**Product**
A pair of electric rams, one left-handed and one right-handed, that open and close a two-leaf swing gate, with one control box for both.

**Who needs it and why**
- Gate installers who motorise existing gates at houses and small yards.
- They want one boxed set that two people can fit in a day.

**Ratings, each ram**
- Leaf: up to 800 kg at 2 m long, hung on its own hinges
- Thrust, push and pull: 1,500 N running, 3,000 N peak
- Speed: 13 mm/s; a 90° opening in 25 s or less
- Supply: 230 V, 50 Hz; 130 W a motor, 260 W the set
- Duty: up to 15 full cycles an hour

**Must fit**
- Installers' template: rear pivot 130 mm from the gate hinge, both along the closed leaf and square to it
- Ram with its post bracket, laid out straight: at most 1,100 mm long
- Height of the ram on the leaf, without its cable: at most 270 mm
- Control box with its cable entries: at most 230 x 330 x 125 mm
- Whole set: at most 25 kg

**Use**
- Outdoors all year, IP54
- A closed leaf stays shut with the power off, without a separate lock
- In a power cut the user frees the leaf with a key, using less than 50 N, and pushes it by hand
- Closing forces can be set on site to EN 12453

**Volume and cost**
- 8,000 sets a year
- Works cost: 220 euros a set

**Maker**
- Gate hardware works with its own casting, machining and moulding
- The tooling budget pays for one set of housing tools, not one for each hand
- No thread-rolling machine

**Design reasoning**

**What the gate asks for**

The template fixes the geometry. With the rear pivot 130 mm from the hinge both ways, a 90° swing takes 130 + 130 = 260 mm of stroke. At 13 mm/s that is 20 s. I give the ram 320 mm, so the installer has 60 mm to share between the two ends.

The lever about the hinge is shortest at the ends of the swing, about 130 mm. There 3,000 N gives 390 N m. An 800 kg leaf of 2 m has an inertia of 800 × 2²/3 = 1,067 kg m² and turns at 13/130 = 0.1 rad/s. The running thrust of 1,500 N gives 195 N m and brings the leaf to speed in about 0.55 s. The leaf's weight stays on its hinges.

**Where to put the lock**

The leaf must stay shut without power, yet move by hand once it is freed. A single-start Tr22 x 5 screw would lock by itself: its lead angle is 4.7° against a friction angle of 5.9°. But it would still lock after a release at the motor, and I would have to open the nut inside a moving rod. So the lock goes into a worm gear, and the screw gets four starts and a lead of 20 mm. Its lead angle of 18° lets a hand on the leaf drive it back. A clutch between wheel and screw frees the gate.

The worm also turns the motor across the tube. Set in line, the motor's 114 mm would take the ram from 994 to 1,108 mm, over the limit before any change to the gears. Crosswise, the ram is 239 mm high from the motor's end to the cable gland.

At 1,400 rpm and 36:1 the speed is 1,400/60/36 × 20 = 13 mm/s. At a friction of 0.1, 3,000 N asks 3,000 × 9.75 mm × tan 24° = 13 N m of the screw. The worm, with a lead angle of 3.7°, is about 37% efficient, so the motor gives 13/(36 × 0.37) = 0.98 N m. The four-pole capacitor motor is rated 0.9 N m and stalls at 1.5, so 3,000 N is a peak and 1,500 N the running load.

The cost aim rules out encoders and limit switches. A timer runs each motor against the gate's own stops, so every run ends in a stall. By the same chain that is 1.5/0.98 × 3,000 = 4,600 N before other losses. I expect about 4,100 N, still to be measured, and size the load path for 5,000 N.

**A covered rod and its price**

A bare rod with an eye at its tip would be loaded straight. But a closed gate would leave up to 320 mm of it in rain and grit, and on opening its eye would close on the tube like a trap. I keep the rod inside a fixed cover tube, and a drive pin comes out through a slot underneath. Fully in, it stands 3 mm from the collar, so 22 mm of stroke must stay unused there to spare fingers.

The price is bending, because the gate arm pulls 38 mm off the axis. At 5,000 N the 18 mm shank of the C45 pin sees 5,000 × 21 mm / 573 mm³ = 183 MPa where it leaves the rod's head. Each stall reverses it at a sharp step; that fatigue has to be calculated. The rod's moment is 190 N m, carried by the collar's bore and a shoe on the nut. The installer must leave 20 mm of stroke unused at the far end; the two then stand 47 mm apart, so each takes about 4 kN. On the collar's 30 x 24 mm that averages 5.6 MPa, but the bore narrows to a waist and bears on less; its peak pressure and creep are still to be worked out.

The same nut shoe stops the nut from turning. Its grooves straddle two rails inside the fixed tube. An extrusion brings the rails at no extra machining, where a keyway would need a long broach.

**Thrust into the post**

Push goes from the screw into a 30204 taper roller bearing in the case's rear wall, and from there straight into two lugs. Pull goes through a 32005 in the tube flange and four M5 tie screws back to the same wall. The tube's axis lies nearer to two of them, which take 1,650 N or 116 MPa each. The thin side walls are spared.

Behind the lugs a bent steel fork joins two crossed pivots: a level tilt bolt and an upright post bolt, both with plain 9 mm shanks. The tilt lets the tube be set square to the gate's hinges during fitting.

The gate strip decides its own steel. The leaf lies 118 mm from the pin, so at 5,000 N one fixing pulls 5,000 × 118/112 = 5.3 kN, 25 mm beyond the arm's edge. A strip 30 x 10 mm sees 263 MPa, too much for S235 but under the yield of S355; the weld at that edge still needs a fatigue sum. At 8 mm it would see 412 MPa and yield. The post plate, 5 mm of S235, would yield too: with the bolt 11 mm off its middle, one end's fixings pull 5,000 × 58/94 = 3.1 kN, 22 mm beyond the arm's edge, which makes 259 MPa. It must become thicker before release.

**One case for two hands**

At 16,000 cases a year a die pays, and the budget allows one. So the A380 gear case has the same spigot, bearing seat and bosses on both sides. The motor can goes on one side and the terminal cap on the other, swapped for the other hand. The cover tube is drilled on both sides for the same reason. Flange and can are die-cast too; cap, collar and shoes are moulded; rod and tubes are sawn from long lengths. With no rolling machine, the screw's thread is cut from plain 22 mm bar.

The worm is case-hardened and polished, and the bronze wheel is throated so that it bears along a line. That needs a hob of the worm's own size, fed radially.

**Letting go by hand**

The wheel runs free on its shaft, and a keyed clutch with six dogs drives the shaft. Half a turn of an eccentric draws the clutch back 4.2 mm against dogs 2.5 mm deep, and a flat on its pin holds it there. After a stall, 20 N m presses with 1,110 N on the dogs, about 1,630 N on the key and as much again on the clutch's bore, which at a friction of 0.1 resists with about 440 N. On a throw of 2.5 mm that makes 1.1 N m, about 2 N m with the eccentric's own friction. The head takes a standard 8 mm triangular socket key and sits in a capped well on the side away from the leaf.

**Wiring**

Three motor leads cross the case in a sleeved duct and plug into a terminal block under the cap, where the four-core cable ends. The right ram's motor faces the other way, so its open and close cores change poles. The box holds one board, both run capacitors and a transformer whose motor taps, 85 to 230 V, set the thrust from about 400 to 3,000 N. Five glands leave by the end that is lowest on the wall.

**Building and opening it**

The screw, shaft, wheel, clutch and the bearings' cones go into the case as one unit. The eccentric follows from below and is kept by a screw reached through the open mouth, then the flange closes it. Worm and rotor turn into mesh from the side, and the can follows. Nut, rod, fixed tube, collar, head and cover tube go on from the front. For service, three screws open the cap and four the box.

**Check against the brief**

- Leaf, thrust and speed: met by calculation, 0.98 N m for 3,000 N against 1.5 at a stall, and 13 mm/s. Near 3,000 N the motor is a little over its rating and runs slower.
- Opening time: met, 20 s of the 25 allowed.
- Supply and power: met, 230 V and 2 × 130 W at the motor shafts (0.9 N m × 147 rad/s each); each motor draws 1.1 A. If the brief means the mains draw, the losses take it over; the buyer has to say.
- Duty: 15 cycles are 600 s an hour, 17%. Heating is to be tested; the winding has a 150 °C cut-out.
- Template: the stroke suits it, 260 mm of the 278 left. But the post bolt stands 38 mm off the post's face, so whether it reaches the 130 mm depends on the post, which the buyer must describe.
- Sizes: met. The ram is 994 mm long of 1,100 and 239 mm high of 270; the box is 200 x 297 x 110 mm over its glands, within 230 x 330 x 125.
- Mass: open. The estimate of 22.5 kg leaves 2.5 kg for the two safety edges and the thicker post plates, to be weighed with them.
- Holding shut: to be tested. The worm locks only while friction stays above about 0.06.
- Release: met by calculation, 2 N m on a 120 mm handle being 17 N at each end, under 50. The push on the freed leaf is yet to be measured.
- EN 12453: not met yet, and to be tested on each gate. A stall at about 4,100 N on the top tap is about 270 N at the edge of a 2 m leaf, above the 150 N allowed to persist. A lower tap reduces this but frees nobody, because the timer senses neither force nor position and the worm keeps the leaf pressed after the motor stops. Before release the set must get a safety edge for each leaf that stops and reverses both rams, tried on a gate; the model still lacks these edges, and their cost and mass have still to be added to the set's. Their length waits for the leaf's height, which the brief doesn't give, and their depth for the time the rams take to stop: the end of a 2 m leaf closes at 0.1 × 2 = 0.2 m/s, so each 0.1 s asks 20 mm of give.
- IP54: to be tested. Motor and terminals are sealed, but the slot under the cover tube is open, and the screw's room behind it has a wiper on the rod and two open vents. Through the open front bearing that room reaches the gears, which rely on their grease. The vents need filters and the box's wall screws need seals, neither in the model yet.
- Cost: not costed. The single case, the timer and the sawn tubes serve it.
- Fitting by two people in a day: not shown, to be timed on a gate.

Two more weak spots remain. The nut shoe bears on narrow edges in a stall; I estimate 35 to 48 MPa against a yield of 65, to be tested. And the gate pivot does not tilt, so its bracket must be fixed at the height where the ram lies square to the gate's hinges; on a sloping ram it would bind as the leaf turns.

design.py (build123d, millimetres) builds the pieces and their assembly, and ends with product, the parts list, where each made piece names the folder of its shop programs. Its other words: bodies: what moves as one, the first standing still; joins: how the copies of a body hold; joints: a tree, each at 0 in the pose drawn; stops: copies that meet at the end of a range; couples: gears, screws, belts and cables; followers: pushed along until they touch; springs: their two ends; cables: drawn only; order: each copy with the way it comes from, and how far; show: about six seconds of the product at work; stands: false if it is held, hung or bolted down; mounted: what a wall, door or bench holds; yearly: how many are made in a year; spec: the ratings, loads, sizes and flows of such a product; drives: what moves each axis; tools: tool points with their payload. Part 1 of 3:

FILE: design.py
"""Swing gate set: a left and a right worm-driven screw ram, and their control box."""

import math
from functools import cache

from build123d import *


# A ram's own axes: y along the tube from the gear case's rear face, z toward the rating plate, x along the motor.

# ---- casting and moulding
DRAFT, CORE_DRAFT, SEAT_DRAFT = 2, 0.8, 0.6
STOCK = 0.4  # on cast faces that are machined
LEAD_IN = 0.5
CLEARANCE = {3: 3.4, 4: 4.5, 5: 5.5, 6: 6.4, 8: 9}  # holes for metric screws
CORD, CORD_GROOVE, THICK_CORD, THICK_GROOVE = 1.5, (2, 1.15), 2, (2.7, 1.5)  # O-rings, and their grooves' width and depth

# ---- bearings: bore, outside, width
B6202 = (15, 35, 11, 21.4)  # with the inner ring's outside
T30204, T32005 = (20, 47, 15.25, 14, 12, 6.3, 13), (25, 47, 15, 15, 11.5, 5.2, 16)  # with the widths of cone and cup, the rollers' size and the cup's angle
END_PLAY, PRESS, CONE_PRESS = 0.1, 0.04, 0.014
SCREW_SEAT_D = T30204[1] - 0.02  # N7, for the cups of both taper roller bearings
LARGE_WASHER, GATE_WASHER = (8.4, 24, 2), (10.5, 20, 2)  # ISO 7093 M8, ISO 7089 M10

# ---- circlips: groove diameter, thickness, lug height, ring width, gap, plier hole
CLIP_15, CLIP_22 = (14.3, 1, 3.6, 2.2, 3.3, 1.7), (21, 1.2, 4.2, 2.8, 3.6, 2)  # DIN 471

# ---- worm gearing, 36 : 1
MODULE, WHEEL_TEETH, PRESSURE_ANGLE, BACKLASH = 1.25, 36, 20, 0.1
WORM_PITCH_D, WORM_D, WORM_ROOT_D, WORM_L = 19.5, 21.9, 16.3, 28
WORM_Y = 53
WORM_LEAD = math.pi * MODULE
WORM_ANGLE = math.degrees(math.atan(MODULE / WORM_PITCH_D))
WHEEL_PITCH_D = MODULE * WHEEL_TEETH
WHEEL_D, WHEEL_RIM_D = WHEEL_PITCH_D + 2 * MODULE, 49  # in the throat and beside it
HOB_R = WORM_PITCH_D / 2 + 1.25 * MODULE
CENTRES = (WHEEL_PITCH_D + WORM_PITCH_D) / 2

# ---- gear case
CASE_HALF, CASE_TOP, CASE_LENGTH, CASE_CORNER, CASE_EDGE = 37, 37, 105, 11, 2
CASE_BOTTOM, CASE_WALL, CASE_REAR_WALL = -60, 4, 4
CASE_MID, CASE_DEPTH = (CASE_TOP + CASE_BOTTOM) / 2, CASE_TOP - CASE_BOTTOM
MOUTH_WALL, LEDGE_Y, CORNER_INSET = 2, 99.5, 12.5
FLANGE_SCREWS = (2 * (CASE_HALF - CORNER_INSET), CASE_DEPTH - 2 * CORNER_INSET)
TIE_SCREW_L, TIE_BOSS_D, TIE_BOSS_Y, TIE_HOLE_D, TIE_HOLE_DEPTH = 100, 10.6, 15, 4.8, 11.5  # holes cored to DIN 7500
PANEL_W, PANEL_FROM, PANEL_TO, PANEL_DEPTH = 44, 3, 78, 0.8
STEP_W, STEP_L, STEP_DEPTH = 50, 9, 0.6
PLATE_W, PLATE_L, PLATE_T, PLATE_Y, PLATE_PIN_PITCH, PLATE_PIN_D = 36, 53, 0.5, 30.5, 47, 2
PLATE_PIN_L, PLATE_HOLE_DEPTH = 3, 2.7
LUG_R, LUG_Y, LUG_GAP, LUG_OUTER, LUG_SINK_D, LUG_SEAT_Z = 26.5, 1, 38, 27.5, 18, 23.3
TILT_Y, FIT_SHANK_D, PIVOT_HOLE_D = -14, 9, 9.1  # DIN 609 and DIN 610 M8
PAD_D, PAD_X, RECESS_X, DISC_X, EAR_X = 98, 38, 36, 33, 30.5
EAR_CIRCLE_R, EAR_R = 55, 6
EAR_ANGLES = (135, 225, 315)  # from the tube's direction toward the rating plate
SPIGOT_D, SPIGOT_PLAY, SPIGOT_WALL, SPIGOT_H, SPIGOT_GROOVE_X = 90, 0.08, 3.5, 6, 39.3
SPIGOT_GROOVE_D = SPIGOT_D - 2 * THICK_GROOVE[1]
SIDE_BOSS_D, SIDE_SEAT_X, SIDE_HOLE_D = 43, 34, 28
SIDE_BOSS_X = SIDE_SEAT_X + B6202[2]
COVER_D, COVER_T, COVER_SCREW_R, COVER_EAR_D, COVER_DOME, COVER_TAP = 40, 3.5, 22.5, 9, (26, 4.5, 2), (8, 9.5)  # bearing cover
DUCT, DUCT_D, DUCT_OUTER_D = (6, -33), 12, 19  # from the worm's axis
SLEEVE_BORE, SLEEVE_D, SLEEVE_L = 11.2, 12.2, 78  # the motor's plug passes through it
BLOCK_AT, BLOCK_SCREWS, BLOCK_SEAT_X, BLOCK_TAP = (28, 0), 31, 42, (6.5, 8)
EARTH_AT, EARTH_SEAT_X, EARTH_TAP = (0, 29), 43, (6.5, 8.5)
LOCK_Y, LOCK_D, LOCK_SEAT_Z, LOCK_TOP_Z, LOCK_BOSS_D = 36.3, 12, -64, -42, 18
SHROUD_D, SHROUD_Z, WELL_D, LOCK_SCREW_Z, LOCK_SCREW_Y = 23, -75, 16, -50.5, 49
REAR_BEARING_Y, FRONT_BEARING_Y, BEARING_BOSS_D, BEARING_RELIEF_D = 4.5, 64, 54, 41

# ---- tube flange and tubes
FLANGE_HOLE_D, FLANGE_PLAY, FLANGE_GROOVE_Y, FLANGE_RELIEF = 28, 0.05, 100.8, 2
FLANGE_SEAT_Y = FRONT_BEARING_Y + T32005[2]
FLANGE_BOSS_Y, REAR_BOSS_Y = FLANGE_SEAT_Y - T32005[4], REAR_BEARING_Y + T30204[4]
TONGUE_W, TONGUE_L, TONGUE_R, TONGUE_SCREW_Y = 14, 17, 34.5, 114  # under the tube
SOCKET_Y, SOCKET_D, SOCKET_OUTER_D, SOCKET_PRESS = 85, 55, 61.5, 0.08
TUBE_D, TIP_Y = 56, 872
TUBE_WALL, COVER_WALL, PLUG_T, PLUG_DEPTH = 4, 2, 2, 10
RAIL_W, RAIL_H, TUBE_GROOVE_Y, TUBE_GROOVE_D, VENT_D, VENT_R = 10, 2, 466, 53.6, 2.2, 22.9
COLLAR_Y, COLLAR_L, COLLAR_REAR_D, COLLAR_FRONT_D, COLLAR_RIBS, COLLAR_RIB_W = 462, 50, 63.5, 60.5, 8, 2.5
WEB_Y, WEB_T, COLLAR_PLAY, COLLAR_PAD_R = 487, 3, 0.4, 32.5
COLLAR_SCREW_Y, COLLAR_PILOT_D = (475, 501), 3.8
HUB_Y, COLLAR_BORE, HUB_WALL, WIPER = 466, 30.3, 3, (30, 38, 5)
COVER_Y, COVER_END_Y = WEB_Y + WEB_T, TIP_Y - PLUG_T

# ---- motor: four poles, 230 V, 130 W
STATOR_D, STATOR_BORE, STACK_X, STACK_L, STATOR_SLOTS = 80, 45, 69, 60, 24
WINDING_D, WINDING_BORE, WINDING_L = 73, 48, 16
ROTOR_D, ROTOR_BORE, CAGE_RING_L, CAGE_RING_BORE = 44.4, 17, 6, 27
SEAL = (25, 35, 7)  # its lip clears the worm as that goes in
SEAL_JOURNAL_X, MOTOR_BEARING_X, WAVE_H, SHIM = 30, 136, 1.7, (15, 21, 1)
CAN_L, CAN_END_D, CAN_WAIST_D, CAN_NECK_D, CAN_FLARE, CAN_FLANGE_T, CAN_EDGE = 114, 86, 88.5, 95, 32, 6, 5
CAN_REGISTER, CAN_BOSS_D, CAN_STEP_D = 6.5, 42, 77
STATOR_SEAT_D = STATOR_D - 0.05  # shrunk on, so that it still grips when hot
CAN_SEAT_Z, CAN_BOSS_Z = STACK_X + STACK_L - PAD_X, MOTOR_BEARING_X - PAD_X
CAN_FLOOR_Z = CAN_BOSS_Z + B6202[2] + WAVE_H

# ---- terminal cap, from its flange face
CAP_H, CAP_SIDE, CAP_CORNER, CAP_DRUM_D, CAP_DRUM_H, CAP_FLANGE_T, CAP_WALL = 40, 74, 13, 96, 12, 4, 2.5
GLAND_WELL_D, GLAND_WELL, GLAND_HOLE_D, CABLE_D = 30, 10, 16.2, 8
BLOCK_W, BLOCK_L, BLOCK_H, BLOCK_POLE, BLOCK_FOOT, BLOCK_ENTRY = 11, 24, 16, 8, 3, 11.5
RING_TERMINAL_T, MOTOR_PLUG, PLUG_POLE, PLUG_SUNK, PLUG_X = 0.75, (4.6, 9.8, 12), 3, 6, 2.6

# ---- lead screw Tr22 x 20 P5 and what turns with it, by their places along the ram
THREAD_D, THREAD_ROOT_D, THREAD_PITCH, THREAD_STARTS, THREAD_ANGLE = 22, 16.5, 5, 4, 30
THREAD_LEAD = THREAD_PITCH * THREAD_STARTS
STROKE = 320
SEAT_WASHER_D, SEAT_WASHER_T = 38, 1.5
SEAT_WASHER_Y = REAR_BEARING_Y + T30204[2]
SHAFT_Y, HUB_BORE, HUB_PLAY = SEAT_WASHER_Y + SEAT_WASHER_T, 22, 0.06
SHAFT_COLLAR_D, SHAFT_NOSE_Y, FRONT_SHIM = 32, 80, (25, 35, 0.5)  # the shim is chosen for 0 to 0.05 of end play
KEY_W, KEY_L, KEY_Y, KEY_DEPTH, KEY_RISE = 6, 18, 34, 3.5, 2.8  # DIN 6885
WHEEL_W, WHEEL_HUB_D, WHEEL_BORE_Y, WHEEL_FRONT_Y = 10, 32, 48, 61
WHEEL_Y = WORM_Y - WHEEL_W / 2
DOG_Y, DOG_RING_D, DOG_RING_BORE, DOGS, DOG_SLOT_W, DOG_H, DOG_PLAY = 43.5, 41, 31, 6, 8, 2.5, 0.4
CLUTCH_Y, CLUTCH_D, CLUTCH_T, CLUTCH_HUB_D, CLUTCH_HUB_Y = 36, 52, 3, 32, 27
SPRING_POCKET_D, POCKET_FLOOR_D, POCKET_FLOOR_DRAFT = 38, 42.5, 5
SPRING_D, SPRING_WIRE, SPRING_FREE, SPRING_COILS = 36, 1.3, 37, 2
SPRING_FITTED = CLUTCH_Y - SHAFT_Y
SCREW_END_Y, NECK_D, SCREW_PIN_Y, SCREW_PIN_L, THREAD_Y = 65, 16, 72, 24, 88
BUFFER_D, BUFFER_BORE, BUFFER_L, BUFFER_SPIGOT_L, TIP_BUFFER_D, TIP_BUFFER_L = 38, 24, 8, 3, 22, 12
NUT_D, NUT_L, NUT_THREAD_L, NUT_BORE, NUT_ROOT_D, NUT_PLAY, NUT_SET_Z = 38, 48, 30, 17, 22.5, 0.25, 38
NUT_IN_Y = SOCKET_Y + BUFFER_L
THREAD_END_Y = NUT_IN_Y + STROKE + NUT_THREAD_L
SET_SCREW_D, SET_SCREW_L, SET_DOG, ROD_PLAY = 8, 10, (5.5, 2.2), 0.05  # ISO 4028
NUT_SHOE_D, NUT_SHOE_L, NUT_SHOE_PLAY, RAIL_PLAY = 47.5, 46, 0.25, 0.3
GUIDE_D, GUIDE_BORE, GUIDE_L, TIP_TAP = 24.6, 12, 6, (17, 22)

# ---- release: half a turn of the eccentric draws the clutch out of the wheel
ECCENTRIC_D, ECCENTRIC_PIN_D, THROW, DETENT_R, ECCENTRIC_PIN_L = 10, 5, 2.5, 4.5, 4.5
ECCENTRIC_PLAY, LOCK_GROOVE, LOCK_RING_Z = 0.08, (9, 5.4), -60
ECCENTRIC_HEAD_L, ECCENTRIC_FLAT, ECCENTRIC_PIN_Z = 7.5, 3, -CLUTCH_D / 2 - 0.5  # a triangle of 8 for the key
CLUTCH_TRAVEL = 4.5  # over the corner of the pin's flat; on the flat, the clutch stands 4.2 back

# ---- push rod, head and drive pin
ROD_D, ROD_BORE, ROD_L = 30, 25, 388
HEAD_D, HEAD_L, HEAD_SPIGOT_L, HEAD_SEAT_D, HEAD_PLAY, CROSS_PIN_D, CROSS_PIN_Z = 40, 28, 45, 25.5, 0.06, 6, 9.5
SHOE_L, SHOE_WALL, SHOE_D, SHOE_BORE, SHOE_RIBS = 26, 2.5, 51.6, 40.9, (35, 90, 145, 215, 270, 325)  # the ribs' angles from the slot
PIN_D, PIN_SHANK_D, PIN_PRESS, PIN_SEAT, PIN_SINK_D = 20, 18, 0.05, 17, 22
PIN_SHOULDER, PIN_JOURNAL_D, PIN_JOURNAL_L, PIN_THREAD_D, PIN_END = 32, 14, 10.4, 10, 55.5
PIN_IN_Y = NUT_IN_Y + NUT_THREAD_L + ROD_L + HEAD_L / 2
SLOT_W, SLOT_OVERRUN, HEAD_RECESS = 22, 6, (17, 6)

# ---- rear fork and post bracket
FORK_W, FORK_T, FORK_GAP, FORK_PIVOTS, FORK_NOSE, FORK_BUSH_D, FORK_BUSH_L = 30, 4, 12, 70, 13, 12, 38.2
POST_L, POST_W, POST_T, POST_HOLES = 120, 63, 5, (94, 41)
POST_ARM_W, POST_ARM_T, POST_ARM_REACH, POST_ARM_NOSE, POST_ARM_PITCH, POST_ARM_CORNER = 50, 10, 33, 22, 22, 8
POST_BUSH, POST_WASHER = (PIVOT_HOLE_D, 12, FORK_GAP, 16, 1.5), (FIT_SHANK_D, 16, 1.6)
ANCHOR_L, ANCHOR_PLUG_D, ANCHOR_PLUG_L = 80, 12, 62

# ---- gate bracket
STRIP_L, STRIP_W, STRIP_T, STRIP_HOLE_D, STRIP_HOLES = 144, 30, 10, 10, 112
GATE_ARM_X, GATE_ARM_T, GATE_ARM_W, GATE_ARM_REACH, GATE_EYE_R = 34, 8, 62, 108, 18
GATE_BUSH = (14, 18, 10, 22, 2)

# ---- control box
BOX_W, BOX_L, BOX_H, BOX_WALL, BOX_CORNER = 200, 282, 110, 2.5, 8
BASE_H, BAND_FROM, BAND_TO, BAND_STEP = 71.5, 67, 76, 3
LID_CROWN, LID_END_R, LID_EDGE, LID_DRAFT = 8, 26, 5, 4
LID_SCREWS, LID_WELL_D = (166, 252), 9.5
PILLAR_D, PILLAR_CORE_D, PILLAR_CORE_L, PILLAR_RIB_H = 8.4, 6.4, 55.5, 30
LID_GASKET_T, LID_SEAT_Z = 3, BAND_TO - BOX_WALL
BOARD_W, BOARD_L, BOARD_T, BOARD_Y, BOARD_Z, BOARD_HOLES, BOARD_HOLE_D = 170, 116, 1.6, -46, 10, (80, 106), 3.8
TRANSFORMER_Y, TRANSFORMER_FEET, TRANSFORMER_CORE, TRANSFORMER_COIL = 85, (64, 47), (84, 30, 70), (54, 58, 42)  # EI 84
TAPS, TAP_PITCH, TAP_STRIP = 4, 8, (36, 6, 8)
CAPACITOR_D, CAPACITOR_L, CAPACITOR_AT, CAPACITOR_RIB_T = 35, 70, (67, 112, 22), 3
TERMINAL_ROW, MAINS_PITCH, SIGNAL_PITCH, PRIMARY_X, SECONDARY_X, CAPACITOR_TERMINALS = 51, 7.5, 5, -70, 45, (-45.5, -21)  # on the board
FUSE_PEGS, FUSE_PEG_D = ((PRIMARY_X, -28.75), (66, 39)), 2.7
STOP_X, INPUT_X, EARTH_TERMINAL, ACCESSORY_TERMINAL = 30, 54, (-78.5, 37), (77, -42)  # on the board
WALL_HOLES, WALL_HOLE_SKIN, ENTRY_COUNT, ENTRY_PITCH, ENTRY_Z = (130, 254), 0.8, 5, 30, 30
LID_WASHER, LID_WASHER_SQUEEZE = (4.2, 8, 1), 0.2

LIE_HEIGHT, LIE_PITCH, LIE_ROLL = 86.6, 3.8, 3
GATE_TILT = 44
BOX_AT, BOX_YAW = (-43, 669), 180.5


def tan(degrees):
    return math.tan(math.radians(degrees))


def polar(r, degrees):
    return r * math.cos(math.radians(degrees)), r * math.sin(math.radians(degrees))


def half_section(*points):
    """The half section of a round piece from its (radius, z) corners."""
    with BuildSketch(Plane.XZ) as section:
        Polygon(*points, align=None)
    return section.sketch


def ring_section(bore, outside, z0, z1):
    return half_section((bore / 2, z0), (outside / 2, z0), (outside / 2, z1), (bore / 2, z1))


def drafted(d, height, draft=DRAFT):
    """A boss or a cored hole that stands on the current place, d across at its foot."""
    with BuildPart(mode=Mode.PRIVATE) as cone:
        Cone(d / 2, d / 2 - height * tan(draft), height, align=ON_FOOT)
    return cone.part


ON_FOOT = (Align.CENTER, Align.CENTER, Align.MIN)
HANGING = (Align.CENTER, Align.CENTER, Align.MAX)
ALONG_TUBE = Plane((0, 0, 0), (1, 0, 0), (0, 1, 0))  # its z is the ram's y, its y the ram's -z


# ================================================================ gear case and its covers


def side_face(x):
    """A plane square to the motor, with its origin on the worm's axis."""
    return Plane((x, WORM_Y, -CENTRES), (0, 1, 0), (1, 0, 0))


EARS = [polar(EAR_CIRCLE_R, angle) for angle in EAR_ANGLES]
COVER_SCREWS = [polar(COVER_SCREW_R, angle) for angle in (60, 180, 300)]
BLOCK_FEET = [(BLOCK_AT[0], BLOCK_AT[1] + way * BLOCK_SCREWS / 2) for way in (-1, 1)]


def eared_flange(height, grow=0.0):
    """The round flange with three ears that case, can and cap share, drafted from its foot."""
    with BuildPart(mode=Mode.PRIVATE) as flange:
        add(drafted(PAD_D + 2 * grow, height))
        with BuildSketch():
            with Locations(*[Rot(0, 0, angle) * Pos(EAR_CIRCLE_R - EAR_R, 0) for angle in EAR_ANGLES]):
                SlotCenterToCenter(2 * EAR_R, 2 * (EAR_R + grow))
        extrude(amount=height, taper=DRAFT)
    return flange.part


def case_section(y, inset):
    with BuildSketch(ALONG_TUBE.offset(y)) as section:
        with Locations((0, -CASE_MID)):
            RectangleRounded(2 * (CASE_HALF - inset), CASE_DEPTH - 2 * inset, CASE_CORNER - inset)
    return section.sketch


def between_discs():
    """The hollow under the case between its side discs; the lower ears keep a rib each."""
    with BuildPart(mode=Mode.PRIVATE) as hollow:
        with BuildSketch(Plane.XY.offset(CASE_BOTTOM + CASE_CORNER)):
            with Locations((0, WORM_Y)):
                Rectangle(2 * DISC_X, CASE_LENGTH + 10)
                with GridLocations(2 * (EAR_X + 5), 2 * EARS[2][0], 2, 2):
                    Rectangle(10, 2 * EAR_R - 1, mode=Mode.SUBTRACT)
        extrude(amount=-50, taper=-1.5)
    return hollow.part


def release_hump():
    floor, reach = CASE_BOTTOM + CASE_WALL - 1, LOCK_Y + LOCK_BOSS_D / 2 - CASE_REAR_WALL
    with BuildPart(mode=Mode.PRIVATE) as hump:
        with BuildSketch(ALONG_TUBE.offset(CASE_REAR_WALL)) as section:
            with Locations((0, -floor)):
                Rectangle(LOCK_BOSS_D + 2, LOCK_TOP_Z - floor + 0.6, align=(Align.CENTER, Align.MAX))
            fillet(section.vertices().group_by(Axis.Y)[0], 2)
        extrude(amount=reach, taper=CORE_DRAFT)
        with BuildSketch(ALONG_TUBE.offset(CASE_REAR_WALL + reach)):
            with Locations((0, -LOCK_SCREW_Z)):
                Circle(5)
                Rectangle(10, LOCK_SCREW_Z - floor, align=(Align.CENTER, Align.MIN))
        extrude(amount=LOCK_SCREW_Y - CASE_REAR_WALL - reach, taper=DRAFT)
    return hump.part


def release_cores(grow=0.0):
    rear, front = CASE_REAR_WALL + 1, LOCK_Y - SHROUD_D / 2 - 1
    with BuildPart(mode=Mode.PRIVATE) as cores:
        with Locations((0, LOCK_Y, SHROUD_Z)):
            add(drafted(WELL_D - STOCK + 2 * grow, LOCK_SEAT_Z - SHROUD_Z - STOCK, 1.5))
            add(drafted(LOCK_D - 0.8 + 2 * grow, LOCK_TOP_Z - SHROUD_Z - 2 + grow, 1.5))
        with BuildSketch(Plane.XY.offset(CASE_BOTTOM - 1)):
            with Locations((0, (rear + front) / 2)):
                RectangleRounded(LOCK_D + 2 * grow, front - rear + 2 * grow, 3)
        extrude(amount=LOCK_TOP_Z - CASE_BOTTOM - 2.5 + grow, taper=DRAFT)
    return cores.part


@cache
def gear_case_casting():
    field = PAD_X + STOCK
    with BuildPart() as side:
        with Locations(side_face(EAR_X - 1)):
            add(eared_flange(field - EAR_X + 1, 0.3))
        add(between_discs(), mode=Mode.SUBTRACT)
        with Locations(side_face(field)):
            add(drafted(SPIGOT_D + 2 * STOCK, SPIGOT_H - STOCK))

    # inside the spigot the wall is sunk, round the bosses for the bearing and its cover, terminal block and earth
    with BuildPart() as recess:
        with Locations(side_face(RECESS_X)):
            add(drafted(SPIGOT_D - 2 * SPIGOT_WALL - 0.4, field - RECESS_X + SPIGOT_H, -3))
    with BuildPart() as bosses:
        with Locations(side_face(RECESS_X)):
            add(drafted(SIDE_BOSS_D, SIDE_BOSS_X - RECESS_X))
            with Locations(*COVER_SCREWS):
                add(drafted(COVER_EAR_D + 0.6, SIDE_BOSS_X - RECESS_X))
            with Locations(*BLOCK_FEET):
                add(drafted(7.5, BLOCK_SEAT_X - RECESS_X, 5))
            with Locations(EARTH_AT):
                add(drafted(8.6, EARTH_SEAT_X - RECESS_X, 3))

    with BuildPart() as lug:
        with BuildSketch(Plane.XY.offset(LUG_GAP / 2)):
            with Locations((0, LUG_Y)):
                Circle(LUG_R)
            with Locations((0, LUG_Y)):
                Rectangle(2 * LUG_R + 2, LUG_R + 1, align=(Align.CENTER, Align.MIN), mode=Mode.SUBTRACT)
        extrude(amount=LUG_OUTER - LUG_GAP / 2)
        lean = (LUG_R + 1) * tan(1.5)
        with BuildSketch(Plane.YZ):
            Polygon((LUG_Y, LUG_GAP / 2), (LUG_Y, LUG_OUTER), (LUG_Y - LUG_R - 1, LUG_OUTER - lean), (LUG_Y - LUG_R - 1, LUG_GAP / 2 + lean), align=None)
        extrude(amount=LUG_R + 1, both=True, mode=Mode.INTERSECT)
        fillet(lug.faces().sort_by(Axis.Z)[-1].edges().filter_by(GeomType.LINE, reverse=True), 1.5)

    with BuildPart() as case:
        extrude(case_section(0, 0), amount=CASE_LENGTH)
        fillet(case.faces().sort_by(Axis.Y)[0].edges(), CASE_EDGE)
        add([side.part, mirror(side.part, Plane.YZ, mode=Mode.PRIVATE), lug.part, mirror(lug.part, Plane.XY, mode=Mode.PRIVATE)])
        add([recess.part, mirror(recess.part, Plane.YZ, mode=Mode.PRIVATE)], mode=Mode.SUBTRACT)
        add([bosses.part, mirror(bosses.part, Plane.YZ, mode=Mode.PRIVATE)])
        # duct for the motor's leads, and the shroud round the release's head
        with BuildSketch(side_face(0)):
            with Locations(DUCT):
                with BuildLine():
                    a, b = polar(DUCT_OUTER_D / 2, 180 + 5), polar(DUCT_OUTER_D / 2, -5)
                    ThreePointArc(*[(DUCT[0] + u, DUCT[1] + v) for u, v in (a, (0, -DUCT_OUTER_D / 2), b)])
                    Polyline(*[(DUCT[0] + u, DUCT[1] + v) for u, v in (b, (b[0] + 10 * tan(5), b[1] + 10), (a[0] - 10 * tan(5), a[1] + 10), a)])
            make_face()
        extrude(amount=DISC_X + 1.5, both=True)
        with Locations(Pos(0, LOCK_Y, CASE_BOTTOM) * Rot(180, 0, 0)):
            add(drafted(SHROUD_D, CASE_BOTTOM - SHROUD_Z))
        # gear room, mouth, and the bosses for the flange's screws and the rear bearing
        extrude(case_section(LEDGE_Y + STOCK, CASE_WALL), amount=CASE_REAR_WALL - LEDGE_Y - STOCK, taper=CORE_DRAFT, mode=Mode.SUBTRACT)
        extrude(case_section(LEDGE_Y + STOCK, MOUTH_WALL + STOCK + 0.1), amount=CASE_LENGTH - LEDGE_Y, taper=-DRAFT, mode=Mode.SUBTRACT)
        with Locations(ALONG_TUBE * Pos(0, -CASE_MID)):
            with GridLocations(*FLANGE_SCREWS, 2, 2):
                with Locations((0, 0, CASE_REAR_WALL)):
                    add(drafted(TIE_BOSS_D, TIE_BOSS_Y - CASE_REAR_WALL, 1))
                with Locations(Pos(0, 0, TIE_BOSS_Y) * Rot(180, 0, 0)):
                    add(drafted(TIE_HOLE_D, TIE_HOLE_DEPTH, CORE_DRAFT), mode=Mode.SUBTRACT)
        with Locations(ALONG_TUBE.offset(CASE_REAR_WALL)):
            add(drafted(BEARING_BOSS_D + 1, REAR_BOSS_Y - CASE_REAR_WALL))
        with Locations(ALONG_TUBE.offset(REAR_BEARING_Y + STOCK)):
            add(drafted(T30204[1] - 1.5, T30204[4], -DRAFT), mode=Mode.SUBTRACT)
        with Locations(ALONG_TUBE.offset(REAR_BEARING_Y - 1)):
            add(drafted(BEARING_RELIEF_D, 2, -10), mode=Mode.SUBTRACT)
        # the eccentric's bearing stands in the gear room; it is cored from below, and so is the hump behind it
        add(release_hump())
        add(release_cores(), mode=Mode.SUBTRACT)
        # cored from both sides: the worm's seats and the duct
        with BuildPart(mode=Mode.PRIVATE) as cores:
            with Locations(side_face(SIDE_SEAT_X + STOCK)):
                add(drafted(B6202[1] - 1.6, B6202[2] + 1, -DRAFT))
            with Locations(side_face(0) * Pos(*DUCT)):
                add(drafted(DUCT_D, field + 1, -1.2))
        add([cores.part, mirror(cores.part, Plane.YZ, mode=Mode.PRIVATE)], mode=Mode.SUBTRACT)
        # sunk panel for the rating plate, and the step at the front edge
        with BuildSketch(Plane.XY.offset(CASE_TOP)):
            with Locations((0, (PANEL_FROM + PANEL_TO) / 2)):
                RectangleRounded(PANEL_W, PANEL_TO - PANEL_FROM, 4)
        extrude(amount=-PANEL_DEPTH, taper=10, mode=Mode.SUBTRACT)
        with BuildSketch(Plane.XY.offset(CASE_TOP)):
            with Locations((0, CASE_LENGTH)):
                RectangleRounded(STEP_W, 2 * STEP_L, 1)
        extrude(amount=-STEP_DEPTH, taper=10, mode=Mode.SUBTRACT)
    return case.part


def make_gear_case():
    """Both sides are machined alike, so one case serves either hand."""
    with BuildPart() as side:
        with Locations(side_face(0)):
            with BuildPart(mode=Mode.PRIVATE) as seat:
                r, face = B6202[1] / 2, COVER_SCREW_R + COVER_EAR_D
                revolve(half_section((0, EAR_X), (SIDE_HOLE_D / 2, EAR_X), (SIDE_HOLE_D / 2, SIDE_SEAT_X), (r, SIDE_SEAT_X), (r, SIDE_BOSS_X - LEAD_IN), (r + LEAD_IN, SIDE_BOSS_X),
                                     (face, SIDE_BOSS_X), (face, SIDE_BOSS_X + 1), (0, SIDE_BOSS_X + 1)), Axis.Z)
                with Locations(*[(*at, SIDE_BOSS_X) for at in COVER_SCREWS]):
                    Cylinder(4 / 2, COVER_TAP[0], align=HANGING)
                    Cylinder(3.3 / 2, COVER_TAP[1], align=HANGING)
                r, top = (SPIGOT_D - SPIGOT_PLAY) / 2, PAD_X + SPIGOT_H
                revolve(half_section((r, PAD_X), (r + 20, PAD_X), (r + 20, top + LEAD_IN), (r - 2 * LEAD_IN, top + LEAD_IN), (r, top - LEAD_IN)), Axis.Z)
                revolve(ring_section(SPIGOT_GROOVE_D, SPIGOT_D + 2, SPIGOT_GROOVE_X, SPIGOT_GROOVE_X + THICK_GROOVE[0]), Axis.Z)
                with Locations(*[(*ear, EAR_X - 0.5) for ear in EARS]):
                    Cylinder(5 / 2, 10, align=ON_FOOT)
                with Locations(*[(*foot, BLOCK_SEAT_X) for foot in BLOCK_FEET]):
                    Cylinder(3 / 2, BLOCK_TAP[0], align=HANGING)
                    Cylinder(2.5 / 2, BLOCK_TAP[1], align=HANGING)
                with Locations((*EARTH_AT, EARTH_SEAT_X)):
                    Cylinder(4 / 2, EARTH_TAP[0], align=HANGING)
                    Cylinder(3.3 / 2, EARTH_TAP[1], align=HANGING)
            add(seat.part)
    with BuildPart() as case:
        add(gear_case_casting())
        add([side.part, mirror(side.part, Plane.YZ, mode=Mode.PRIVATE)], mode=Mode.SUBTRACT)
        # mouth and the rear bearing's seat
        extrude(case_section(LEDGE_Y, MOUTH_WALL), amount=CASE_LENGTH - LEDGE_Y, mode=Mode.SUBTRACT)
        extrude(case_section(CASE_LENGTH - LEAD_IN, MOUTH_WALL), amount=LEAD_IN, taper=-45, mode=Mode.SUBTRACT)
        r = SCREW_SEAT_D / 2
        with BuildPart(mode=Mode.PRIVATE) as seat:
            revolve(half_section((0, REAR_BEARING_Y), (r, REAR_BEARING_Y), (r, REAR_BOSS_Y + 1), (0, REAR_BOSS_Y + 1)), Axis.Z)
        with Locations(ALONG_TUBE):
            add(seat.part, mode=Mode.SUBTRACT)
        # tilt bolt
        with Locations((0, TILT_Y, 0)):
            Cylinder(PIVOT_HOLE_D / 2, 2 * LUG_OUTER, mode=Mode.SUBTRACT)
            with Locations(Pos(0, 0, LUG_SEAT_Z), Pos(0, 0, -LUG_SEAT_Z) * Rot(180, 0, 0)):
                Cylinder(LUG_SINK_D / 2, 8, align=ON_FOOT, mode=Mode.SUBTRACT)
        # the eccentric's bore, the well for its key, and the screw that keeps it from inside
        with Locations((0, LOCK_Y, LOCK_SEAT_Z)):
            Cylinder(WELL_D / 2, LOCK_SEAT_Z - SHROUD_Z, align=HANGING, mode=Mode.SUBTRACT)
            Cylinder(LOCK_D / 2, LOCK_TOP_Z - LOCK_SEAT_Z + 1, align=ON_FOOT, mode=Mode.SUBTRACT)
            Cone(LOCK_D / 2 + 1, LOCK_D / 2, 1, align=ON_FOOT, mode=Mode.SUBTRACT)
        with Locations(ALONG_TUBE * Pos(0, -LOCK_SCREW_Z, LOCK_Y)):
            Cylinder(5 / 2, LOCK_SCREW_Y - LOCK_Y, align=ON_FOOT, mode=Mode.SUBTRACT)
        # pins of the rating plate
        with Locations((0, PLATE_Y, CASE_TOP - PANEL_DEPTH)):
            with GridLocations(1, PLATE_PIN_PITCH, 1, 2):
                Cylinder(PLATE_PIN_D / 2, PLATE_HOLE_DEPTH, align=HANGING, mode=Mode.SUBTRACT)
                with Locations((0, 0, -PLATE_HOLE_DEPTH)):
                    Cone(0, PLATE_PIN_D / 2, PLATE_PIN_D / 2 * tan(20), align=HANGING, mode=Mode.SUBTRACT)
    return case.part


def make_bearing_cover():
    """Clamps the worm's fixed bearing, and shuts the shaft's end off from the wiring"""
    bore, depth, wall = COVER_DOME
    with BuildPart() as cover:
        with BuildSketch():
            Circle(COVER_D / 2)
            with PolarLocations(COVER_SCREW_R - COVER_EAR_D / 2, len(COVER_SCREWS), 60):
                SlotCenterToCenter(COVER_EAR_D, COVER_EAR_D)
        extrude(amount=COVER_T, taper=DRAFT)
        add(drafted(bore + 2 * wall + 1, depth + wall, 5))
        fillet(cover.edges().sort_by(Axis.Z)[-1], wall)
        add(drafted(bore, depth, 5), mode=Mode.SUBTRACT)
        with Locations(*COVER_SCREWS):
            add(drafted(CLEARANCE[4] + 0.3, COVER_T), mode=Mode.SUBTRACT)
    return cover.part


def make_rating_plate():
    with BuildPart() as plate:
        with BuildSketch():
            RectangleRounded(PLATE_W, PLATE_L, 2)
            with GridLocations(1, PLATE_PIN_PITCH, 1, 2):
                Circle(PLATE_PIN_D / 2 + 0.15, mode=Mode.SUBTRACT)
        extrude(amount=PLATE_T)
    return plate.part


def flange_outline(z, grow):
    inset = MOUTH_WALL + FLANGE_PLAY - grow
    with BuildSketch(Plane.XY.offset(z)) as outline:
        with Locations((0, -CASE_MID)):
            RectangleRounded(2 * (CASE_HALF - inset), CASE_DEPTH - 2 * inset, CASE_CORNER - inset)
    return outline.sketch


TONGUE_DRAFT_R = (TONGUE_SCREW_Y - CASE_LENGTH) * tan(CORE_DRAFT)


@cache
def tube_flange_casting():
    rear, web = LEDGE_Y - STOCK, FLANGE_SEAT_Y
    with BuildPart() as flange:
        extrude(flange_outline(rear, STOCK + 0.1), amount=CASE_LENGTH - rear, taper=DRAFT)
        socket, boss = SOCKET_OUTER_D / 2, BEARING_BOSS_D / 2
        revolve(half_section((0, FLANGE_BOSS_Y), (boss, FLANGE_BOSS_Y), (boss + 0.4, web - 1), (boss + 1.4, web), (socket - 1.5, web), (socket - 0.6, web + 1), (socket, rear), (0, rear)), Axis.Z)
        with BuildSketch(Plane.XY.offset(CASE_LENGTH)):
            with Locations((0, TONGUE_R + TONGUE_DRAFT_R)):
                RectangleRounded(TONGUE_W, TONGUE_R + TONGUE_DRAFT_R - TUBE_D / 2 + 2, 1.5, align=(Align.CENTER, Align.MAX))
        extrude(amount=TONGUE_L, taper=CORE_DRAFT)
        seat, bore, hole, relief = T32005[1] / 2 - 0.3, SOCKET_D / 2 - 0.25, FLANGE_HOLE_D / 2, BEARING_RELIEF_D / 2 - 1
        revolve(half_section((0, FLANGE_BOSS_Y), (seat, FLANGE_BOSS_Y), (seat - 0.5, web - STOCK), (relief, web - STOCK), (relief - 0.5, web + FLANGE_RELIEF), (hole + 0.2, web + FLANGE_RELIEF), (hole, SOCKET_Y + STOCK),
                             (bore - 0.7, SOCKET_Y + STOCK), (bore, CASE_LENGTH), (bore + 0.4, CASE_LENGTH + TONGUE_L), (0, CASE_LENGTH + TONGUE_L)), Axis.Z, mode=Mode.SUBTRACT)
    return flange.part


def make_tube_flange():
    """Shuts the gear case, and carries the fixed tube and the bearing that takes the pull; the screw in its tongue keeps the tube from turning or walking out"""
    with BuildPart() as flange:
        add(tube_flange_casting())
        with BuildPart(mode=Mode.PRIVATE) as kept:
            extrude(flange_outline(LEDGE_Y, 0), amount=CASE_LENGTH + TONGUE_L - LEDGE_Y)
            with Locations((0, 0, LEDGE_Y)):
                Cylinder(SOCKET_OUTER_D / 2 + 0.05, LEDGE_Y, align=HANGING)
        add(kept.part, mode=Mode.INTERSECT)
        with BuildPart(mode=Mode.PRIVATE) as groove:
            extrude(flange_outline(FLANGE_GROOVE_Y, 1), amount=CORD_GROOVE[0])
            extrude(flange_outline(FLANGE_GROOVE_Y, FLANGE_PLAY - CORD_GROOVE[1]), amount=CORD_GROOVE[0], mode=Mode.SUBTRACT)
        add(groove.part, mode=Mode.SUBTRACT)
        seat, bore = SCREW_SEAT_D / 2, SOCKET_D / 2
        revolve(half_section((0, FLANGE_BOSS_Y), (seat + LEAD_IN, FLANGE_BOSS_Y), (seat, FLANGE_BOSS_Y + LEAD_IN), (seat, FLANGE_SEAT_Y), (0, FLANGE_SEAT_Y)), Axis.Z, mode=Mode.SUBTRACT)
        revolve(half_section((0, SOCKET_Y), (bore, SOCKET_Y), (bore, CASE_LENGTH - LEAD_IN), (TUBE_D / 2 + END_PLAY, CASE_LENGTH), (TUBE_D / 2 + END_PLAY, CASE_LENGTH + TONGUE_L),
                             (0, CASE_LENGTH + TONGUE_L)), Axis.Z, mode=Mode.SUBTRACT)
        with Locations(Pos(0, 0, TONGUE_SCREW_Y) * Rot(-90, 0, 0)):
            Cylinder(CLEARANCE[6] / 2, TONGUE_R + 1, align=ON_FOOT, mode=Mode.SUBTRACT)
        with Locations((0, -CASE_MID, CASE_LENGTH)):
            with GridLocations(*FLANGE_SCREWS, 2, 2):
                CounterSinkHole(CLEARANCE[5] / 2, 11.2 / 2, CASE_LENGTH - LEDGE_Y + 1, 90)
    return flange.part


@cache
def motor_can_casting():
    waist, end, neck = CAN_WAIST_D / 2, CAN_END_D / 2, CAN_NECK_D / 2
    with BuildPart() as can:
        with BuildSketch(Plane.XZ):
            with BuildLine():
                Polyline((waist, CAN_FLARE), (end, CAN_L), (0, CAN_L), (0, 0), (neck, 0), (neck, CAN_FLANGE_T))
                TangentArc((waist, CAN_FLARE), (neck, CAN_FLANGE_T), tangent=(waist - end + 2, CAN_FLARE - CAN_L))
            make_face()
            fillet(vertices().group_by(Axis.Y)[-1].sort_by(Axis.X)[-1], CAN_EDGE)
        revolve(axis=Axis.Z)
        with Locations((0, 0, -STOCK)):
            add(eared_flange(CAN_FLANGE_T + STOCK))
        register, seat, step, boss, bearing = SPIGOT_D / 2 - 0.3, STATOR_SEAT_D / 2 - 0.3, CAN_STEP_D / 2, CAN_BOSS_D / 2, B6202[1] / 2 - 0.3
        start = STACK_X - PAD_X - 1
        revolve(half_section((0, -STOCK), (register, -STOCK), (register - 0.3, CAN_REGISTER - STOCK), (register - 1.2, CAN_REGISTER + 0.6), (seat + 1, start - 6), (seat, start),
                             (seat - 0.9, CAN_SEAT_Z - STOCK), (step - 0.2, CAN_SEAT_Z + 0.6), (step - 0.7, CAN_FLOOR_Z - 1), (step - 2.7, CAN_FLOOR_Z + 1), (boss + 1.4, CAN_FLOOR_Z + 1),
                             (boss + 0.4, CAN_FLOOR_Z), (boss, CAN_BOSS_Z), (bearing, CAN_BOSS_Z), (bearing - 0.5, CAN_FLOOR_Z - STOCK), (14, CAN_FLOOR_Z - STOCK), (13, CAN_FLOOR_Z + 1), (0, CAN_FLOOR_Z + 1)),
                Axis.Z, mode=Mode.SUBTRACT)
        with Locations(*[(*ear, -STOCK) for ear in EARS]):
            add(drafted(CLEARANCE[5] + 0.7, CAN_FLANGE_T + STOCK, 3), mode=Mode.SUBTRACT)
    return can.part


def make_motor_can():
    register, seat, bearing = SPIGOT_D / 2, STATOR_SEAT_D / 2, B6202[1] / 2
    with BuildPart() as can:
        add(motor_can_casting())
        Cylinder(PAD_D, 1, align=HANGING, mode=Mode.SUBTRACT)
        revolve(half_section((0, 0), (register + LEAD_IN, 0), (register, 2 * LEAD_IN), (register, CAN_REGISTER), (seat, CAN_REGISTER), (seat, CAN_SEAT_Z), (0, CAN_SEAT_Z)), Axis.Z, mode=Mode.SUBTRACT)
        revolve(half_section((0, CAN_BOSS_Z), (bearing + LEAD_IN, CAN_BOSS_Z), (bearing, CAN_BOSS_Z + LEAD_IN), (bearing, CAN_FLOOR_Z), (0, CAN_FLOOR_Z)), Axis.Z, mode=Mode.SUBTRACT)
    return can.part


def cap_body(inset):
    """Drum and box of the terminal cap; with the wall as inset, the room inside."""
    drum = SPIGOT_D + 0.35 if inset else CAP_DRUM_D
    with BuildPart(mode=Mode.PRIVATE) as body:
        add(drafted(drum, CAP_DRUM_H - inset, SEAT_DRAFT if inset else DRAFT))
        fillet(body.edges().sort_by(Axis.Z)[-1], 1 if inset else 3)
        with BuildPart() as box:
            with BuildSketch():
                RectangleRounded(CAP_SIDE - 2 * inset, CAP_SIDE - 2 * inset, CAP_CORNER + 2 - inset)
            extrude(amount=CAP_H - inset, taper=1)
            fillet(box.faces().sort_by(Axis.Z)[-1].edges(), 0.6 if inset else 2)
        with Locations((0, 0, CAP_H - GLAND_WELL - inset)):
            add(drafted(GLAND_WELL_D + 2 * inset, GLAND_WELL + 1, -3), mode=Mode.SUBTRACT)
    return body.part


def make_terminal_cap():
    with BuildPart() as cap:
        add([cap_body(0), eared_flange(CAP_FLANGE_T)])
        add(cap_body(CAP_WALL), mode=Mode.SUBTRACT)
        Cone(SPIGOT_D / 2 + 0.7, SPIGOT_D / 2, 1.2, align=ON_FOOT, mode=Mode.SUBTRACT)  # lead-in for the O-ring
        with Locations(*EARS):
            add(drafted(CLEARANCE[5] + 0.2, CAP_FLANGE_T, 1), mode=Mode.SUBTRACT)
        Cylinder(GLAND_HOLE_D / 2, 2 * CAP_H, mode=Mode.SUBTRACT)
    return cap.part



WORM_END_X = SIDE_BOSS_X + CLIP_15[1] + END_PLAY + 2
WORM_TAIL_X = MOTOR_BEARING_X + B6202[2] - 0.5


def worm_shaft_outline(grind=0.0):
    """(radius, z) from the cap end to the motor end; z = 0 under the screw. grind: stock on the ground seats."""
    journal, neck, worm, seal, rotor = B6202[0] / 2 + grind, WORM_ROOT_D / 2 - 0.05, WORM_D / 2, SEAL[0] / 2 + grind, ROTOR_BORE / 2 + grind
    shoulder, half, ramp, lead = SHIM[2] - SIDE_SEAT_X, WORM_L / 2, 2.5, LEAD_IN + grind
    return [(journal - lead, -WORM_END_X), (journal, lead - WORM_END_X), (journal, shoulder), (neck, shoulder), (neck, -half - 1), (worm, ramp - half - 1), (worm, half + 1 - ramp), (neck, half + 1),
            (neck, SEAL_JOURNAL_X - 8), (seal, SEAL_JOURNAL_X + 2 * grind), (seal, STACK_X), (rotor, STACK_X), (rotor, MOTOR_BEARING_X), (journal, MOTOR_BEARING_X), (journal, WORM_TAIL_X - lead), (journal - lead, WORM_TAIL_X)]


def thread_groove(inner, outer, inner_w, outer_w, lead, z):
    """Half a turn of a right-hand groove that passes +x at z."""
    with BuildPart(mode=Mode.PRIVATE) as groove:
        with BuildLine():
            path = Helix(lead, lead / 2, (inner + outer) / 2, center=(0, 0, z))
        sweep(half_section((inner, z - inner_w / 2), (outer, z - outer_w / 2), (outer, z + outer_w / 2), (inner, z + inner_w / 2)), path, is_frenet=True)
    return groove.part


def worm_groove_width(d):
    return WORM_LEAD / 2 + BACKLASH + (d - WORM_PITCH_D) * tan(PRESSURE_ANGLE)


def make_worm_shaft():
    with BuildPart() as shaft:
        revolve(half_section((0, -WORM_END_X), *worm_shaft_outline(), (0, WORM_TAIL_X)), Axis.Z)
        revolve(ring_section(CLIP_15[0], B6202[0] + 1, -SIDE_BOSS_X - CLIP_15[1] - END_PLAY, -SIDE_BOSS_X), Axis.Z, mode=Mode.SUBTRACT)
        over = WORM_D + 0.4
        groove = thread_groove(WORM_ROOT_D / 2, over / 2, worm_groove_width(WORM_ROOT_D), worm_groove_width(over), WORM_LEAD, WORM_LEAD / 2)
        with Locations(*[Pos(0, 0, k * WORM_LEAD / 2) * Rot(0, 0, 180 * k) for k in range(-10, 8)]):
            add(groove, mode=Mode.SUBTRACT)
    return shaft.part


def hob_rise(z):
    """How far the hob, sunk into the wheel's middle, stands back at z beside it."""
    return HOB_R - math.sqrt(HOB_R**2 - z**2)


def tooth_gap(z):
    """The involute gap toward +y, at z from the wheel's middle."""
    rise, pitch, angle = hob_rise(z), WHEEL_PITCH_D / 2, math.radians(PRESSURE_ANGLE)
    root, out, middle = pitch - 1.25 * MODULE + rise, WHEEL_D / 2 + 0.3 + rise, 90 + math.degrees(z * tan(WORM_ANGLE) / pitch)

    def half_gap(r):
        involute = lambda a: math.tan(a) - a
        width = WORM_LEAD / 2 + BACKLASH - 2 * rise * math.tan(angle)
        return math.degrees(width / WHEEL_PITCH_D - involute(angle) + involute(math.acos(min(pitch * math.cos(angle) / r, 1))))

    left, right = ([polar(r, middle + way * half_gap(r)) for r in (root, (root + out) / 2, out)] for way in (1, -1))
    with BuildSketch(Plane.XY.offset(WORM_Y + z)) as gap:
        with BuildLine():
            ThreePointArc(*left)
            Line(left[-1], right[-1])
            ThreePointArc(*right[::-1])
            Line(right[0], left[0])
        make_face()
    return gap.sketch


THROAT_R = CENTRES - WHEEL_D / 2
THROAT_HALF = math.sqrt(THROAT_R**2 - (CENTRES - WHEEL_RIM_D / 2) ** 2)


def make_worm_wheel():
    """Throated: its teeth wrap the worm and bear along a line, with 230 MPa at the running thrust and 330 at the peak."""
    front, bore, ring, inner, hub, rim = WHEEL_FRONT_Y - END_PLAY, HUB_BORE / 2, DOG_RING_D / 2, DOG_RING_BORE / 2, WHEEL_HUB_D / 2, WHEEL_RIM_D / 2
    with BuildPart() as gap:
        loft([tooth_gap(k * (WHEEL_W + 0.4) / 6) for k in range(-3, 4)])
    with BuildPart() as wheel:
        with BuildSketch(Plane.XZ):
            Polygon((inner, DOG_Y), (ring, DOG_Y), (ring, WHEEL_Y), (rim, WHEEL_Y), (rim, WHEEL_Y + WHEEL_W), (hub, WHEEL_Y + WHEEL_W), (hub, front), (bore + LEAD_IN, front), (bore, front - LEAD_IN),
                    (bore, WHEEL_BORE_Y), (inner, WHEEL_BORE_Y), align=None)
            with Locations((CENTRES, WORM_Y)):
                Circle(THROAT_R, mode=Mode.SUBTRACT)
        revolve(axis=Axis.Z)
        with PolarLocations(0, WHEEL_TEETH):
            add(gap.part, mode=Mode.SUBTRACT)
        with Locations((0, 0, DOG_Y)):
            with PolarLocations((ring + inner) / 2, DOGS):
                Box(ring - inner + 4, DOG_SLOT_W, DOG_H + DOG_PLAY, align=ON_FOOT, mode=Mode.SUBTRACT)
    return wheel.part


def clutch_star():
    with BuildSketch() as star:
        Circle(DOG_RING_BORE / 2 - DOG_PLAY)
        with PolarLocations(DOG_RING_BORE / 2, DOGS):
            RectangleRounded(DOG_RING_D - DOG_RING_BORE, DOG_SLOT_W - DOG_PLAY, 0.8)
    return star.sketch


def clutch_bore(stock=0.0):
    with BuildSketch() as bore:
        Circle(HUB_BORE / 2 - stock)
        Rectangle(HUB_BORE / 2 + KEY_RISE, KEY_W + 0.15, align=(Align.MIN, Align.CENTER))
    return bore.sketch


def pocket_floor():
    return Pos(0, 0, CLUTCH_Y) * drafted(POCKET_FLOOR_D, CLUTCH_T, POCKET_FLOOR_DRAFT)


def make_clutch():
    """Slides on the shaft's key, on a ground bore; the spring seats in a pocket round its hub. Its dogs stand in the wheel's slots until the eccentric draws it back."""
    with BuildPart() as clutch:
        revolve(ring_section(0, CLUTCH_HUB_D, CLUTCH_HUB_Y, CLUTCH_Y), Axis.Z)
        add(pocket_floor())
        revolve(ring_section(SPRING_POCKET_D, CLUTCH_D, CLUTCH_Y - CLUTCH_T, CLUTCH_Y), Axis.Z)
        extrude(Pos(0, 0, CLUTCH_Y) * clutch_star(), amount=DOG_Y + DOG_H - CLUTCH_Y)
        extrude(clutch_bore(), amount=WHEEL_Y, mode=Mode.SUBTRACT)
    return clutch.part


def make_clutch_spring():
    with BuildPart() as spring:
        revolve(ring_section(SPRING_D - 2 * SPRING_WIRE, SPRING_D, 0, SPRING_FITTED), Axis.Z)
    return spring.part


def make_spring_seat():
    with BuildPart() as seat:
        revolve(ring_section(T30204[0] + 0.2, SEAT_WASHER_D, 0, SEAT_WASHER_T), Axis.Z)
    return seat.part


def eccentric_outline():
    """(radius, z) from the key's end to the pin's tip, z as in the case."""
    neck, journal, end = ECCENTRIC_D / 2, (LOCK_D - ECCENTRIC_PLAY) / 2, LOCK_SEAT_Z - ECCENTRIC_HEAD_L
    return [(neck - LEAD_IN, end), (neck, end + LEAD_IN), (neck, LOCK_SEAT_Z + 1), (journal, LOCK_SEAT_Z + 1), (journal, LOCK_TOP_Z), (neck, LOCK_TOP_Z + 1), (neck, ECCENTRIC_PIN_Z + ECCENTRIC_PIN_L)]


LOCK_RING_D = LOCK_D - 2 * CORD_GROOVE[1]
ECCENTRIC_GROOVES = [(LOCK_RING_D, LOCK_RING_Z, CORD_GROOVE[0]), (LOCK_GROOVE[0], LOCK_SCREW_Z, LOCK_GROOVE[1])]

def make_eccentric():
    """Runs in the case's own bore. Released, the clutch lies on the flat of its pin, which keeps it there.

    Its head takes a triangular socket key 8, DIN 22417, whose 120 mm T-handle frees a stalled gate (1 to 2 N m) with under 20 N at each end.
    """
    outline = eccentric_outline()
    with BuildPart() as eccentric:
        revolve(half_section((0, outline[0][1]), *outline[:-1], (ECCENTRIC_D / 2, ECCENTRIC_PIN_Z), (0, ECCENTRIC_PIN_Z)), Axis.Z)
        for d, z, width in ECCENTRIC_GROOVES:
            revolve(ring_section(d, LOCK_D + 1, z - width / 2, z + width / 2), Axis.Z, mode=Mode.SUBTRACT)
        with BuildSketch(Plane.XY.offset(ECCENTRIC_PIN_Z)):
            with Locations((THROW, 0)):
                Circle(ECCENTRIC_PIN_D / 2)
            with Locations((DETENT_R, 0)):
                Rectangle(THROW, ECCENTRIC_D, align=(Align.MIN, Align.CENTER), mode=Mode.SUBTRACT)
        extrude(amount=ECCENTRIC_PIN_L)
        with BuildSketch(Plane.XY.offset(LOCK_SEAT_Z)):
            with PolarLocations(ECCENTRIC_FLAT, 3):
                Rectangle(ECCENTRIC_FLAT, ECCENTRIC_D, align=(Align.MIN, Align.CENTER))
        extrude(amount=-ECCENTRIC_HEAD_L, mode=Mode.SUBTRACT)
    return eccentric.part


SHAFT_END_Y, SCREW_TIP_Y = SEAT_WASHER_Y - T30204[3], THREAD_END_Y + GUIDE_L + TIP_BUFFER_L
WHEEL_CLIP_Y, SHAFT_COLLAR_Y = WHEEL_BORE_Y - END_PLAY - CLIP_22[1], FRONT_BEARING_Y - FRONT_SHIM[2]


def shaft_outline():
    """(radius, y) of the wheel shaft from its rear end to its nose."""
    rear, hub, collar, front = (T30204[0] + CONE_PRESS) / 2, (HUB_BORE - HUB_PLAY) / 2, SHAFT_COLLAR_D / 2, (T32005[0] + CONE_PRESS) / 2
    return [(rear - LEAD_IN, SHAFT_END_Y), (rear, SHAFT_END_Y + LEAD_IN), (rear, SHAFT_Y), (hub, SHAFT_Y), (hub, WHEEL_FRONT_Y), (collar, WHEEL_FRONT_Y), (collar, SHAFT_COLLAR_Y),
            (front, SHAFT_COLLAR_Y), (front, SHAFT_NOSE_Y - LEAD_IN), (front - LEAD_IN, SHAFT_NOSE_Y)]


def make_wheel_shaft():
    """Carries wheel and clutch between the two taper roller bearings; its collar takes the pull. The lead screw is pinned in its nose, under the front cone."""
    socket = NECK_D / 2
    with BuildPart() as shaft:
        revolve(half_section((0, SHAFT_END_Y), *shaft_outline(), (socket + LEAD_IN, SHAFT_NOSE_Y), (socket, SHAFT_NOSE_Y - LEAD_IN), (socket, SCREW_END_Y), (0, SCREW_END_Y)), Axis.Z)
        revolve(ring_section(CLIP_22[0], HUB_BORE + 1, WHEEL_CLIP_Y - END_PLAY, WHEEL_CLIP_Y + CLIP_22[1]), Axis.Z, mode=Mode.SUBTRACT)
        with BuildSketch(Plane.YZ.offset(HUB_BORE / 2 - KEY_DEPTH)):
            with Locations((0, KEY_Y)):
                SlotOverall(KEY_L, KEY_W, rotation=90)
        extrude(amount=KEY_W, mode=Mode.SUBTRACT)
        with Locations(Plane.YZ * Pos(0, SCREW_PIN_Y)):
            Cylinder(CROSS_PIN_D / 2, SHAFT_COLLAR_D, mode=Mode.SUBTRACT)
    return shaft.part


def screw_outline():
    """(radius, y) of the lead screw from its rear end to its tip, before the thread."""
    neck, crest, tip = (NECK_D - PRESS) / 2, THREAD_D / 2, GUIDE_BORE / 2 - 0.05
    ramp = crest - neck
    return [(neck - LEAD_IN, SCREW_END_Y), (neck, SCREW_END_Y + LEAD_IN), (neck, THREAD_Y), (crest, THREAD_Y + ramp), (crest, THREAD_END_Y - ramp), (neck, THREAD_END_Y), (tip, THREAD_END_Y),
            (tip, SCREW_TIP_Y - LEAD_IN), (tip - LEAD_IN, SCREW_TIP_Y)]


def screw_groove_width(d):
    return THREAD_PITCH / 2 + (d - THREAD_D + THREAD_PITCH / 2) * tan(THREAD_ANGLE / 2)


def nut_groove_width(d):
    return THREAD_PITCH - screw_groove_width(d) + NUT_PLAY


def thread_section(root_d, crest_d, ridge_width):
    """A cut across the four starts, with a ridge toward +x."""
    step, flank = 360 / THREAD_STARTS, (root_d, (root_d + crest_d) / 2, crest_d)
    with BuildSketch() as section:
        with BuildLine():
            for k in range(THREAD_STARTS):
                rising, falling = ([polar(d / 2, k * step + way * 180 * ridge_width(d) / THREAD_LEAD) for d in flank] for way in (-1, 1))
                ThreePointArc(*rising)
                ThreePointArc(rising[-1], polar(crest_d / 2, k * step), falling[-1])
                ThreePointArc(*falling)
                ThreePointArc(falling[0], polar(root_d / 2, (k + 0.5) * step), polar(root_d / 2, (k + 1) * step - 180 * ridge_width(root_d) / THREAD_LEAD))
        make_face()
    return section.sketch.face()


def threaded_length(section, start, length):
    return Solid.extrude_linear_with_rotation(Pos(0, 0, start) * Rot(0, 0, 360 * start / THREAD_LEAD) * section, (0, 0, start), (0, 0, length), 360 * length / THREAD_LEAD)


def make_lead_screw():
    """A length of 22 bar, greased for life. Its thread is cut instead of rolled"""
    outline, neck, out = screw_outline(), (NECK_D - PRESS) / 2, THREAD_D / 2 + 1
    with BuildPart() as thread:
        section = thread_section(THREAD_ROOT_D, THREAD_D, lambda d: THREAD_PITCH - screw_groove_width(d))
        first, *turns = [threaded_length(section, y, min(THREAD_LEAD, THREAD_END_Y - y)) for y in range(THREAD_Y, THREAD_END_Y, THREAD_LEAD)]
        add(first.fuse(*turns, glue=True))
        for y, way in ((THREAD_Y, 1), (THREAD_END_Y, -1)):
            revolve(half_section((neck - 0.1, y - 0.1 * way), (out, y - 0.1 * way), (out, y + way * (out - neck))), Axis.Z, mode=Mode.SUBTRACT)
    with BuildPart() as rear:
        revolve(half_section((0, SCREW_END_Y), *[p for p in outline if p[1] <= THREAD_Y], (0, THREAD_Y)), Axis.Z)
        with Locations(Plane.YZ * Pos(0, SCREW_PIN_Y)):
            Cylinder(CROSS_PIN_D / 2, THREAD_D, mode=Mode.SUBTRACT)
    with BuildPart() as screw:
        revolve(half_section((0, THREAD_END_Y), *[p for p in outline if p[1] >= THREAD_END_Y][1:], (0, SCREW_TIP_Y)), Axis.Z)
        add([thread.part, rear.part])
        with Locations((0, 0, SCREW_TIP_Y)):
            Cylinder(8 / 2, TIP_TAP[0], align=HANGING, mode=Mode.SUBTRACT)
            Cylinder(6.8 / 2, TIP_TAP[1], align=HANGING, mode=Mode.SUBTRACT)
    return screw.part


def make_tip_guide():
    """Carries the screw's tip inside the rod; it stops the nut, sliding back against its buffer. Its flutes let air and grease by."""
    with BuildPart() as guide:
        with BuildSketch():
            Circle(GUIDE_D / 2)
            Circle(GUIDE_BORE / 2, mode=Mode.SUBTRACT)
            with PolarLocations(GUIDE_D / 2 + 1, 4):
                Circle(2.5, mode=Mode.SUBTRACT)
        extrude(amount=GUIDE_L)
    return guide.part


def make_rear_buffer():
    """The gate's own stops end a run."""
    r, bore, spigot = BUFFER_D / 2, BUFFER_BORE / 2, FLANGE_HOLE_D / 2 + 0.3
    with BuildPart() as buffer:
        revolve(half_section((bore - 0.2, -BUFFER_SPIGOT_L), (spigot - 0.6, -BUFFER_SPIGOT_L), (spigot, -1.5), (spigot + 0.05, 0), (r, 0), (r - 0.3, BUFFER_L), (bore + 0.2, BUFFER_L)), Axis.Z)
    return buffer.part


def make_tip_buffer():
    r, bore = TIP_BUFFER_D / 2, GUIDE_BORE / 2
    with BuildPart() as buffer:
        revolve(half_section((bore + 0.25, 0), (r, 0), (r - 0.25, TIP_BUFFER_L), (bore, TIP_BUFFER_L)), Axis.Z)
    return buffer.part


NUT_SHOE_Z, SET_SHOE_HOLE_D, SET_ROD_HOLE_D = (NUT_L - NUT_SHOE_L) / 2, SET_SCREW_D + 0.1, SET_DOG[0] + 0.1
SET_SIDES = [Rot(0, 0, turn) * Location(Plane.YZ) for turn in (0, 180)]
